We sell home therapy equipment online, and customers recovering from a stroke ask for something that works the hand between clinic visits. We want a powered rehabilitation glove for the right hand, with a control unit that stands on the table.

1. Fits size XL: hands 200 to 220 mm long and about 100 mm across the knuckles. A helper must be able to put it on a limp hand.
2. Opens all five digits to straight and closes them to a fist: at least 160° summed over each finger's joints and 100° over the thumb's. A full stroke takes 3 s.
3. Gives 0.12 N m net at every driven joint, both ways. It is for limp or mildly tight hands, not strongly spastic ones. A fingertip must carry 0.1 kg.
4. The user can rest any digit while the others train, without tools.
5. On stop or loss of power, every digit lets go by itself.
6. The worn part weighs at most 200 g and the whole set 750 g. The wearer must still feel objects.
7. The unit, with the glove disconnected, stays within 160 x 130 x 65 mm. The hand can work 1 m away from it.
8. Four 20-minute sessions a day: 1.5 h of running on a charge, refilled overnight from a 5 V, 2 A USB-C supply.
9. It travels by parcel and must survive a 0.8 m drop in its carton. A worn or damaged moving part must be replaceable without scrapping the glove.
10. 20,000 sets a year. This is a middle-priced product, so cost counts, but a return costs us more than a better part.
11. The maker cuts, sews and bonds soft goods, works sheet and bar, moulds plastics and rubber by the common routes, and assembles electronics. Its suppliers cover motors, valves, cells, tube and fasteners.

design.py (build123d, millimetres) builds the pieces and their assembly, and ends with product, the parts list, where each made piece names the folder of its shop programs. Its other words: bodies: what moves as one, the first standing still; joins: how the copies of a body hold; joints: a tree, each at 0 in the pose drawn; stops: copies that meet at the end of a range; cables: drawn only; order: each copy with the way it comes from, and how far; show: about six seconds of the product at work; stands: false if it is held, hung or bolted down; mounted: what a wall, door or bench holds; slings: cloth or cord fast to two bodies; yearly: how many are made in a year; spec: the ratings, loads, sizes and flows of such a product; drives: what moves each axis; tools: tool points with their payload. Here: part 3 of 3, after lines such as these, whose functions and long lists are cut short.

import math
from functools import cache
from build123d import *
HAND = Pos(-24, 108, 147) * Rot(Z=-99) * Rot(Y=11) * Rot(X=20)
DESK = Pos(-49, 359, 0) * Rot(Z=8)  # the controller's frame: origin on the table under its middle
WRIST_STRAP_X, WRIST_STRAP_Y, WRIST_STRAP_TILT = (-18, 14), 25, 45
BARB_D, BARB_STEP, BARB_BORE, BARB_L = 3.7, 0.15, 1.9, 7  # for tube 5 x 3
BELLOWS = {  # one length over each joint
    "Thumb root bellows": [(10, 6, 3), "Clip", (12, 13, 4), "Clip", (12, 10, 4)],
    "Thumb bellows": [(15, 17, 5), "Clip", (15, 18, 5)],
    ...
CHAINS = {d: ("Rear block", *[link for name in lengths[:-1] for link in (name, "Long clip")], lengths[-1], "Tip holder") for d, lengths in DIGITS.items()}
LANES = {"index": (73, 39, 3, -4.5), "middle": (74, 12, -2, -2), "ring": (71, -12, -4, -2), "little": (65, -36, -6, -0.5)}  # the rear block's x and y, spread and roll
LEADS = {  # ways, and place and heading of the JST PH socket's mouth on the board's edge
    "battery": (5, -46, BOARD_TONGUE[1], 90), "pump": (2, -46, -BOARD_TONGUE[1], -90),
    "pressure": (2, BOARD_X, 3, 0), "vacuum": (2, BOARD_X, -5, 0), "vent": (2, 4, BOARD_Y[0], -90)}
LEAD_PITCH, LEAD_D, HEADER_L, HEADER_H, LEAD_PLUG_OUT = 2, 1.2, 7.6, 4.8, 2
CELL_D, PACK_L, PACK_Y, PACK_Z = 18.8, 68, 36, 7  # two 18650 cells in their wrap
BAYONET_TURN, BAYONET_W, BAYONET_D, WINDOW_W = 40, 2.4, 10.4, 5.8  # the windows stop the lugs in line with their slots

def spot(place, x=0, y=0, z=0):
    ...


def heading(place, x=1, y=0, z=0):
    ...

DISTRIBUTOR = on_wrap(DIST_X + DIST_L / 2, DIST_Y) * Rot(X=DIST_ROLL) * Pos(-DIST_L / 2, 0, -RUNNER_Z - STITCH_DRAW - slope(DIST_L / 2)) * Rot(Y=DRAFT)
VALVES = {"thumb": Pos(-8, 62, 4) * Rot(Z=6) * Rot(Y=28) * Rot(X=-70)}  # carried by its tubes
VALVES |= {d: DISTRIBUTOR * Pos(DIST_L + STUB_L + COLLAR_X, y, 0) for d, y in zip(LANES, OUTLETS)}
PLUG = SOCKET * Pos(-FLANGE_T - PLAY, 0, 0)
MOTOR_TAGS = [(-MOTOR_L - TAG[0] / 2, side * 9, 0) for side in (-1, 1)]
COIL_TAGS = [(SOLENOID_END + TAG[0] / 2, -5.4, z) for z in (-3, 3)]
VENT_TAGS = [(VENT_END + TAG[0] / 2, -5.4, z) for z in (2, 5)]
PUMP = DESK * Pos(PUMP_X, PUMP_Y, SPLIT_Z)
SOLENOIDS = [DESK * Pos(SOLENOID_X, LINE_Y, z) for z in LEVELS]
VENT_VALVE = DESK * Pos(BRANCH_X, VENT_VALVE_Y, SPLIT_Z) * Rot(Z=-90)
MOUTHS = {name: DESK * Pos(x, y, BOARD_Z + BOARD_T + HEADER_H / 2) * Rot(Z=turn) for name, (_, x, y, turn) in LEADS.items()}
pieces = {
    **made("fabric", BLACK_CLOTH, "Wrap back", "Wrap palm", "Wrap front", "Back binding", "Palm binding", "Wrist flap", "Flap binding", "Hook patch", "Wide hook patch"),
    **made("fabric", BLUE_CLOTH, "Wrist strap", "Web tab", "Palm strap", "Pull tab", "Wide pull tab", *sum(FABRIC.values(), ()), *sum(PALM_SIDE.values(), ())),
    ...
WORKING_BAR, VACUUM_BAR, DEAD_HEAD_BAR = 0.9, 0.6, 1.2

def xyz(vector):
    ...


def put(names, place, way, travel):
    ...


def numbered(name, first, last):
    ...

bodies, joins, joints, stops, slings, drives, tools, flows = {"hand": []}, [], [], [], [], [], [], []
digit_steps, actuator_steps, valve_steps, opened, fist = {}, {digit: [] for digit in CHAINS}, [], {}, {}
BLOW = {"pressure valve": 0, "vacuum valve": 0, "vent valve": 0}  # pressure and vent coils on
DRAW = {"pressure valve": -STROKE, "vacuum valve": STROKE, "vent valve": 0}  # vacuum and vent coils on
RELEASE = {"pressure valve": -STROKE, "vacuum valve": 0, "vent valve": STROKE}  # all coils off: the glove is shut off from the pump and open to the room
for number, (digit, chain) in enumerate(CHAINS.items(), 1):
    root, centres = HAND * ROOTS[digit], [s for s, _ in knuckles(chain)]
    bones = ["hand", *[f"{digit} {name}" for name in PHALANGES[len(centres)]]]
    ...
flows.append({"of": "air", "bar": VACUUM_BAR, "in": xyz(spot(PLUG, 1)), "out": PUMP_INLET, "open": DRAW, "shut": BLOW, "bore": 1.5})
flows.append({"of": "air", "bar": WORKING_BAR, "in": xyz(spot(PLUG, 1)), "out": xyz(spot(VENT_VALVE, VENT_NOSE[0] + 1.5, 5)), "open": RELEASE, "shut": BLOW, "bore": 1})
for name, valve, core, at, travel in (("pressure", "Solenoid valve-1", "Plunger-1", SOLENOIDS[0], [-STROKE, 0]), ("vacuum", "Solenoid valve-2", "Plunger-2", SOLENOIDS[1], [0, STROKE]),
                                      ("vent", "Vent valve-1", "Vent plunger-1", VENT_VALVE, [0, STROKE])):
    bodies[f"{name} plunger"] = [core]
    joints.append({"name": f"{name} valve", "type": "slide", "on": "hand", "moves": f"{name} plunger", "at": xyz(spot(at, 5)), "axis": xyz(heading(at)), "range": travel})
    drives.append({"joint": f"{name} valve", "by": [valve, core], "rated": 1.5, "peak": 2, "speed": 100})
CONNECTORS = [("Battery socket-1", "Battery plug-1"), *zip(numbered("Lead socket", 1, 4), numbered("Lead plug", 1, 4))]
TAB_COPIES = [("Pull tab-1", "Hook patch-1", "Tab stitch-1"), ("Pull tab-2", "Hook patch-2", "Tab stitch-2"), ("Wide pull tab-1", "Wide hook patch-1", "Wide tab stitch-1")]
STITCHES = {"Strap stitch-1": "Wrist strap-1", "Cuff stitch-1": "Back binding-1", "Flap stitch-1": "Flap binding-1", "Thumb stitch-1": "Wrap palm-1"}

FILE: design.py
joins += [["Wrap back-1", "Wrap palm-1", "sew"], ["Back binding-1", "Wrap back-1", "sew"], ["Palm binding-1", "Wrap palm-1", "sew"],
          ["Wrist flap-1", "Wrap back-1", "sew"], ["Wrist strap-1", "Wrap palm-1", "sew"], ["Palm strap-1", "Wrap back-1", "sew"],
          *[[tab, other, "sew"] for tab, hook, stitch in TAB_COPIES for other in (hook, stitch, "Palm strap-1")], ["Flap binding-1", "Wrist flap-1", "sew"],
          ["Wrap front-1", "Wrap palm-1", "sew"], ["Wrap front-1", "Wrap back-1", "sew"], ["Web tab-1", "Wrist strap-1", "sew"], *[[stitch, cloth, "sew"] for stitch, cloth in STITCHES.items()],
          ["Distributor-1", "Distributor lid-1", "weld"], ["Distributor-1", "Wrap back-1", "sew"],
          ["Thumb loop-1", "Distributor lid-1", "press"], ["Main hose-1", "Distributor lid-1", "press"], ["Main hose-1", "Hose plug-1", "press"],
          ["O-ring-1", "Hose plug-1", "press"], ["Hose plug-1", "Air socket-1", "snap"],
          ["Socket tube-1", "Air socket-1", "press"], ["Socket tube-1", "Relief valve-1", "press"],
          ["Fork tube-1", "Relief valve-1", "press"], ["Fork tube-1", "Fork-1", "press"],
          ["Branch tube-1", "Fork-1", "press"], ["Branch tube-1", "Tee-1", "press"], ["Vent tube-1", "Tee-1", "press"], ["Vent tube-1", "Vent valve-1", "press"],
          ["Sensor tube-1", "Tee-1", "press"], ["Sensor tube-1", "Pressure sensor-1", "press"], ["Pressure sensor-1", "Control board-1", "solder"],
          *[pair for k, feed in enumerate(numbered("Pump tube", 1, 2), 1) for pair in (
              [f"Valve tube-{k}", "Fork-1", "press"], [f"Valve tube-{k}", f"Solenoid valve-{k}", "press"], [f"Silencer-{k}", f"Solenoid valve-{k}", "press"],
              [feed, "Pump head-1", "press"], [feed, f"Solenoid valve-{k}", "press"])],
          ["Motor sleeve-1", "Pump motor-1", "press"], ["Foam pad-1", "Solenoid valve-1", "glue"], ["Foam pad-2", "Battery-1", "glue"], ["Foam pad-3", "Vent valve-1", "glue"],
          ["Touch face-1", "Upper shell-1", "glue"], *[[spring, "Control board-1", "solder"] for spring in numbered("Touch spring", 1, 5)],
          *[pair for socket, plug in CONNECTORS for pair in ([socket, "Control board-1", "solder"], [plug, socket, "press"])],
          *[[foot, "Lower shell-1", "glue"] for foot in numbered("Foot", 1, 4)]]

UP, DOWN, AHEAD, BACK = (0, 0, 1), (0, 0, -1), (1, 0, 0), (-1, 0, 0)
WRIST = HAND * DISTRIBUTOR
glove_steps = [
    {"put": ["Wrap back-1"]}, put("Back binding-1", HAND, UP, 40),
    {"group": "distributor", "steps": [{"put": ["Distributor-1"]}, put("Distributor lid-1", WRIST, BACK, 10)]}, put("@distributor", WRIST, UP, 30),
    *[step for digit in reversed(LANES) for step in digit_steps[digit]],
    {"group": "palm", "steps": [{"put": ["Wrap palm-1"]}, put("Wrap front-1", HAND, AHEAD, 10), put("Palm binding-1", HAND, DOWN, 40), *digit_steps["thumb"]]}, put("@palm", HAND, DOWN, 60),
    put("Wrist flap-1", HAND, (0, -1, -1), 40), put("Flap binding-1", HAND, DOWN, 10), put("Palm strap-1", HAND, DOWN, 30),
    put("Wrist strap-1", HAND * Rot(X=-WRIST_STRAP_TILT), (0, 1, 0), 50), put("Web tab-1", HAND, (0, 1, 0.5), 10), {"put": list(STITCHES), "in_place": "threaded"},
    *[step for k, (tab, hook, stitch) in enumerate(TAB_COPIES, 1) for step in (
        {"group": f"tab {k}", "steps": [{"put": [tab]}, put(hook, HAND, UP, 10), {"put": [stitch], "in_place": "threaded"}]}, put(f"@tab {k}", HAND, DOWN, 20))],
    *[step for digit in reversed(CHAINS) for step in actuator_steps[digit]],  # all sewing is done before anything tall goes on
    *valve_steps, *[put(f"@{d} valve", WRIST, AHEAD, 8) for d in LANES],
    {"put": ["Thumb loop-1"], "in_place": "threaded"}, put("@thumb valve", HAND * VALVES["thumb"], AHEAD, 8),
    {"put": [f"{d.title()} tube-1" for d in CHAINS], "in_place": "threaded"}]
air_steps = [
    {"put": ["Solenoid valve-2", "Plunger-2"]}, put(["Solenoid valve-1", "Plunger-1"], DESK, UP, 20), put(numbered("Silencer", 1, 2), DESK, AHEAD, 10),
    put(numbered("Valve tube", 1, 2), DESK, BACK, 12), put("Fork-1", DESK, BACK, 12), put("Fork tube-1", DESK, BACK, 12),
    put("Relief valve-1", DESK, BACK, 12), put("Socket tube-1", DESK, BACK, 12), put("Air socket-1", DESK, BACK, 12),
    put(numbered("Pump tube", 1, 2), DESK, (0, -1, 0), 12), put(["Pump head-1", "Pump motor-1"], DESK, BACK, 12), put("Motor sleeve-1", DESK, BACK, 45),
    {"put": ["Branch tube-1"], "in_place": "threaded"}, put("Tee-1", DESK, (0, -1, 0), BARB_L), put("Vent tube-1", DESK, (0, -1, 0), 30),
    put(["Vent valve-1", "Vent plunger-1"], DESK, (0, -1, 0), 12), {"put": ["Sensor tube-1"], "in_place": "threaded"}]
board_steps = [{"put": ["Control board-1"]}, put("Pressure sensor-1", DESK, DOWN, 10), put(numbered("Touch spring", 1, 5), DESK, UP, 10),
               put([socket for socket, _ in CONNECTORS], DESK, UP, 10)]
order = [
    {"put": ["Lower shell-1"]}, {"group": "air circuit", "steps": air_steps}, put("@air circuit", DESK, UP, 50),
    put("Pump clamp-1", DESK, UP, 30), put(numbered("Screw", 1, 2), DESK, UP, 30), put("Battery-1", DESK, UP, 40), put(numbered("Foam pad", 1, 3), DESK, UP, 10),
    {"group": "board", "steps": board_steps}, put("@board", DESK, UP, 50),  # the sensor's tube reaches 50 over the posts, and is pushed on in view with the board in the hand
    put(numbered("Screw", 3, 6), DESK, UP, 20),
    *[put(plug, mouth, AHEAD, 8) for (_, plug), mouth in zip(CONNECTORS, MOUTHS.values())],  # in plain view, 25 above the rim
    {"group": "lid", "steps": [{"put": ["Upper shell-1"]}, put("Touch face-1", DESK, UP, 10)]}, put("@lid", DESK, UP, 40),
    put(numbered("Screw", 7, 10), DESK, DOWN, 35), put(numbered("Foot", 1, 4), DESK, DOWN, 10),
    {"group": "plug", "steps": [{"put": ["Hose plug-1"]}, put("O-ring-1", DESK, AHEAD, 8)]},
    put("@plug", DESK, BACK, 20) | {"turn": {"at": xyz(PLUG.position), "axis": xyz(heading(PLUG)), "angle": -BAYONET_TURN}},
    {"group": "glove", "steps": glove_steps}, {"put": ["Main hose-1"], "in_place": "threaded"}, put("@glove", WRIST, AHEAD, 20)]

PINCH = {joint: 0.8 * angle for joint, angle in fist.items() if joint.startswith(("thumb", "index"))}
THUMB_ALONE = {joint: angle for joint, angle in fist.items() if joint.startswith("thumb")}
FINGER_VALVES = [f"{digit} valve" for digit in LANES]


def wire(name, pin, finish, way, end, into):
    """One core of a lead: from its plug along the way (in the controller's frame) to its terminal."""
    mouth, side = MOUTHS[name], LEAD_PITCH * (pin - (LEADS[name][0] - 1) / 2)
    points = [spot(mouth, LEAD_PLUG_OUT, side), *[spot(DESK, *p) for p in way], end]
    ways = [heading(mouth), *[(b - a).normalized() for a, b in zip(points, points[2:])], heading(DESK, *into)]
    return {"d": LEAD_D, "finish": finish, "through": [["hand", xyz(p), xyz(w)] for p, w in zip(points, ways)]}


RED_WIRE, BLACK_WIRE, YELLOW_WIRE = "#c0281e plastic", "black plastic", "#e0c020 plastic"

# Supply: USB Type-C, 5 V 2 A, through a 2 A resettable fuse to the TP4056 charger (0.67 A).
# Battery: 3.7 V 4.4 Ah on BT1 (two contacts a pole, 4 A, and the thermistor), behind a 5 A fuse. It feeds the controller, and the drive rail through the load switch Q1, which closes softly.
# Key rail: 3 V, under 1 mA, from the MCP1700 regulator, for the power key's touch chip alone.
# Drive rail: 6 V 2.1 A from the TPS61089 converter, which limits its input to 4 A. At full pressure it gives 1.4 A, and takes 2.7 A at the cut-off of 3.5 V.
# Pump motor: 1.1 A on J3, soft-started within 1.8 A by Q2. Pressure valve: 0.2 A on J4, by Q3. Vacuum valve: 0.2 A on J5, by Q4; the two work in turn.
# Vent valve: 0.1 A on J6, straight across the drive rail, so it is shut only while that rail is live.
# Pressure sensor: on the board, by I2C. Each stroke ends at its level's pressure (+90 and -60 kPa at most), however many digits are at rest;
# a pump that moves the pressure nothing in 1 s is stopped. The relief valve opens at 100 kPa, under the pump's dead head.
# Stop: the power key has its own latching touch chip, which opens Q1 without the controller; pause and the watchdog open it too.
# All coils then drop, and pressure or vacuum in the glove goes through the vent valve. Turning the hose plug out does the same.
# A digit at rest is open to the room through its own hand valve. The glove has no wires and no sensors.
cables = [
    *[wire("battery", k, finish, [(-42 - 2 * k, 23.5, 47), (-42 - 2 * k, 28, 40 - k), (-40 - k, 31, 33 - 2.4 * k)],
           spot(DESK, -PACK_L / 2, PACK_Y - 4, 31 - 2.4 * k), AHEAD) for k, finish in enumerate((RED_WIRE, RED_WIRE, YELLOW_WIRE, BLACK_WIRE, BLACK_WIRE))],
    wire("pump", 0, BLACK_WIRE, [(-51, -23, 47), (-56, -18, 41), (-56, -10, 33)], spot(PUMP, *MOTOR_TAGS[1]), DOWN),
    wire("pump", 1, RED_WIRE, [(-46, -24, 47.5), (-52, -28, 42), (-55.5, -26.5, 33)], spot(PUMP, *MOTOR_TAGS[0]), DOWN),
    *[wire("pressure", k, finish, [(47, 2 * k, 47.5), (52 + 2 * k, -5 + 2 * k, 42), (55, -3 + k, 31 + 5 * k)],
           spot(SOLENOIDS[0], *COIL_TAGS[k]), (0, 1, 0)) for k, finish in enumerate((RED_WIRE, BLACK_WIRE))],
    *[wire("vacuum", k, finish, [(45 + k, -9 + 2 * k, 47), (47 + 2 * k, -14, 36), (53, -7, 16 + 5 * k)],
           spot(SOLENOIDS[1], *COIL_TAGS[k]), (0, 1, 0)) for k, finish in enumerate((RED_WIRE, BLACK_WIRE))],
    *[wire("vent", k, finish, [(3 + 2 * k, -49.5, 45.5), (3 + 2 * k, -51.5, 37), (7 + k, -51.5, 27 + 3 * k)],
           spot(VENT_VALVE, *VENT_TAGS[k]), AHEAD) for k, finish in enumerate((RED_WIRE, BLACK_WIRE))]]

product = {
    "name": "Pneumatic hand rehabilitation glove",
    "yearly": 20000,
    "pieces": pieces,
    "bodies": bodies,
    "joins": joins,
    "joints": joints,
    "stops": stops,
    "slings": slings,
    "drives": drives,
    "tools": tools,
    "cables": cables,
    "order": order,
    "show": [{"move": DRAW, "seconds": 0.1}, {"move": opened, "seconds": 0.8},
             {"move": BLOW, "seconds": 0.1}, {"move": fist, "seconds": 1.5},
             {"move": DRAW, "seconds": 0.1}, {"move": opened, "seconds": 1.2},
             {"move": {valve: 90 for valve in FINGER_VALVES}, "seconds": 0.3}, {"move": BLOW, "seconds": 0.1}, {"move": THUMB_ALONE, "seconds": 0.8},
             {"move": DRAW, "seconds": 0.1}, {"move": opened, "seconds": 0.7},
             {"move": {"index valve": 0}, "seconds": 0.2}, {"move": BLOW, "seconds": 0.1}, {"move": PINCH, "seconds": 0.7},
             {"move": {valve: 0 for valve in FINGER_VALVES}, "seconds": 0.2},
             {"move": RELEASE, "seconds": 0.1}, {"move": {joint: 0 for joint in opened}, "seconds": 0.6}],
    "stands": False,
    "mounted": ["Wrap back-1", "Wrap palm-1"],  # the wearer's hand carries them
    "spec": {"grams": 170 + 512,
             "volts": 5, "watts": 8.4, "run_hours": 1.5, "flows": flows,  # at full pressure; a day's four sessions
             "loads": [{"in": copy, "bar": DEAD_HEAD_BAR} for copy in ("Distributor-1", "Main hose-1", "Air socket-1", "Inlet nipple-1", *[f"{name}-1" for name in BELLOWS])]},
}
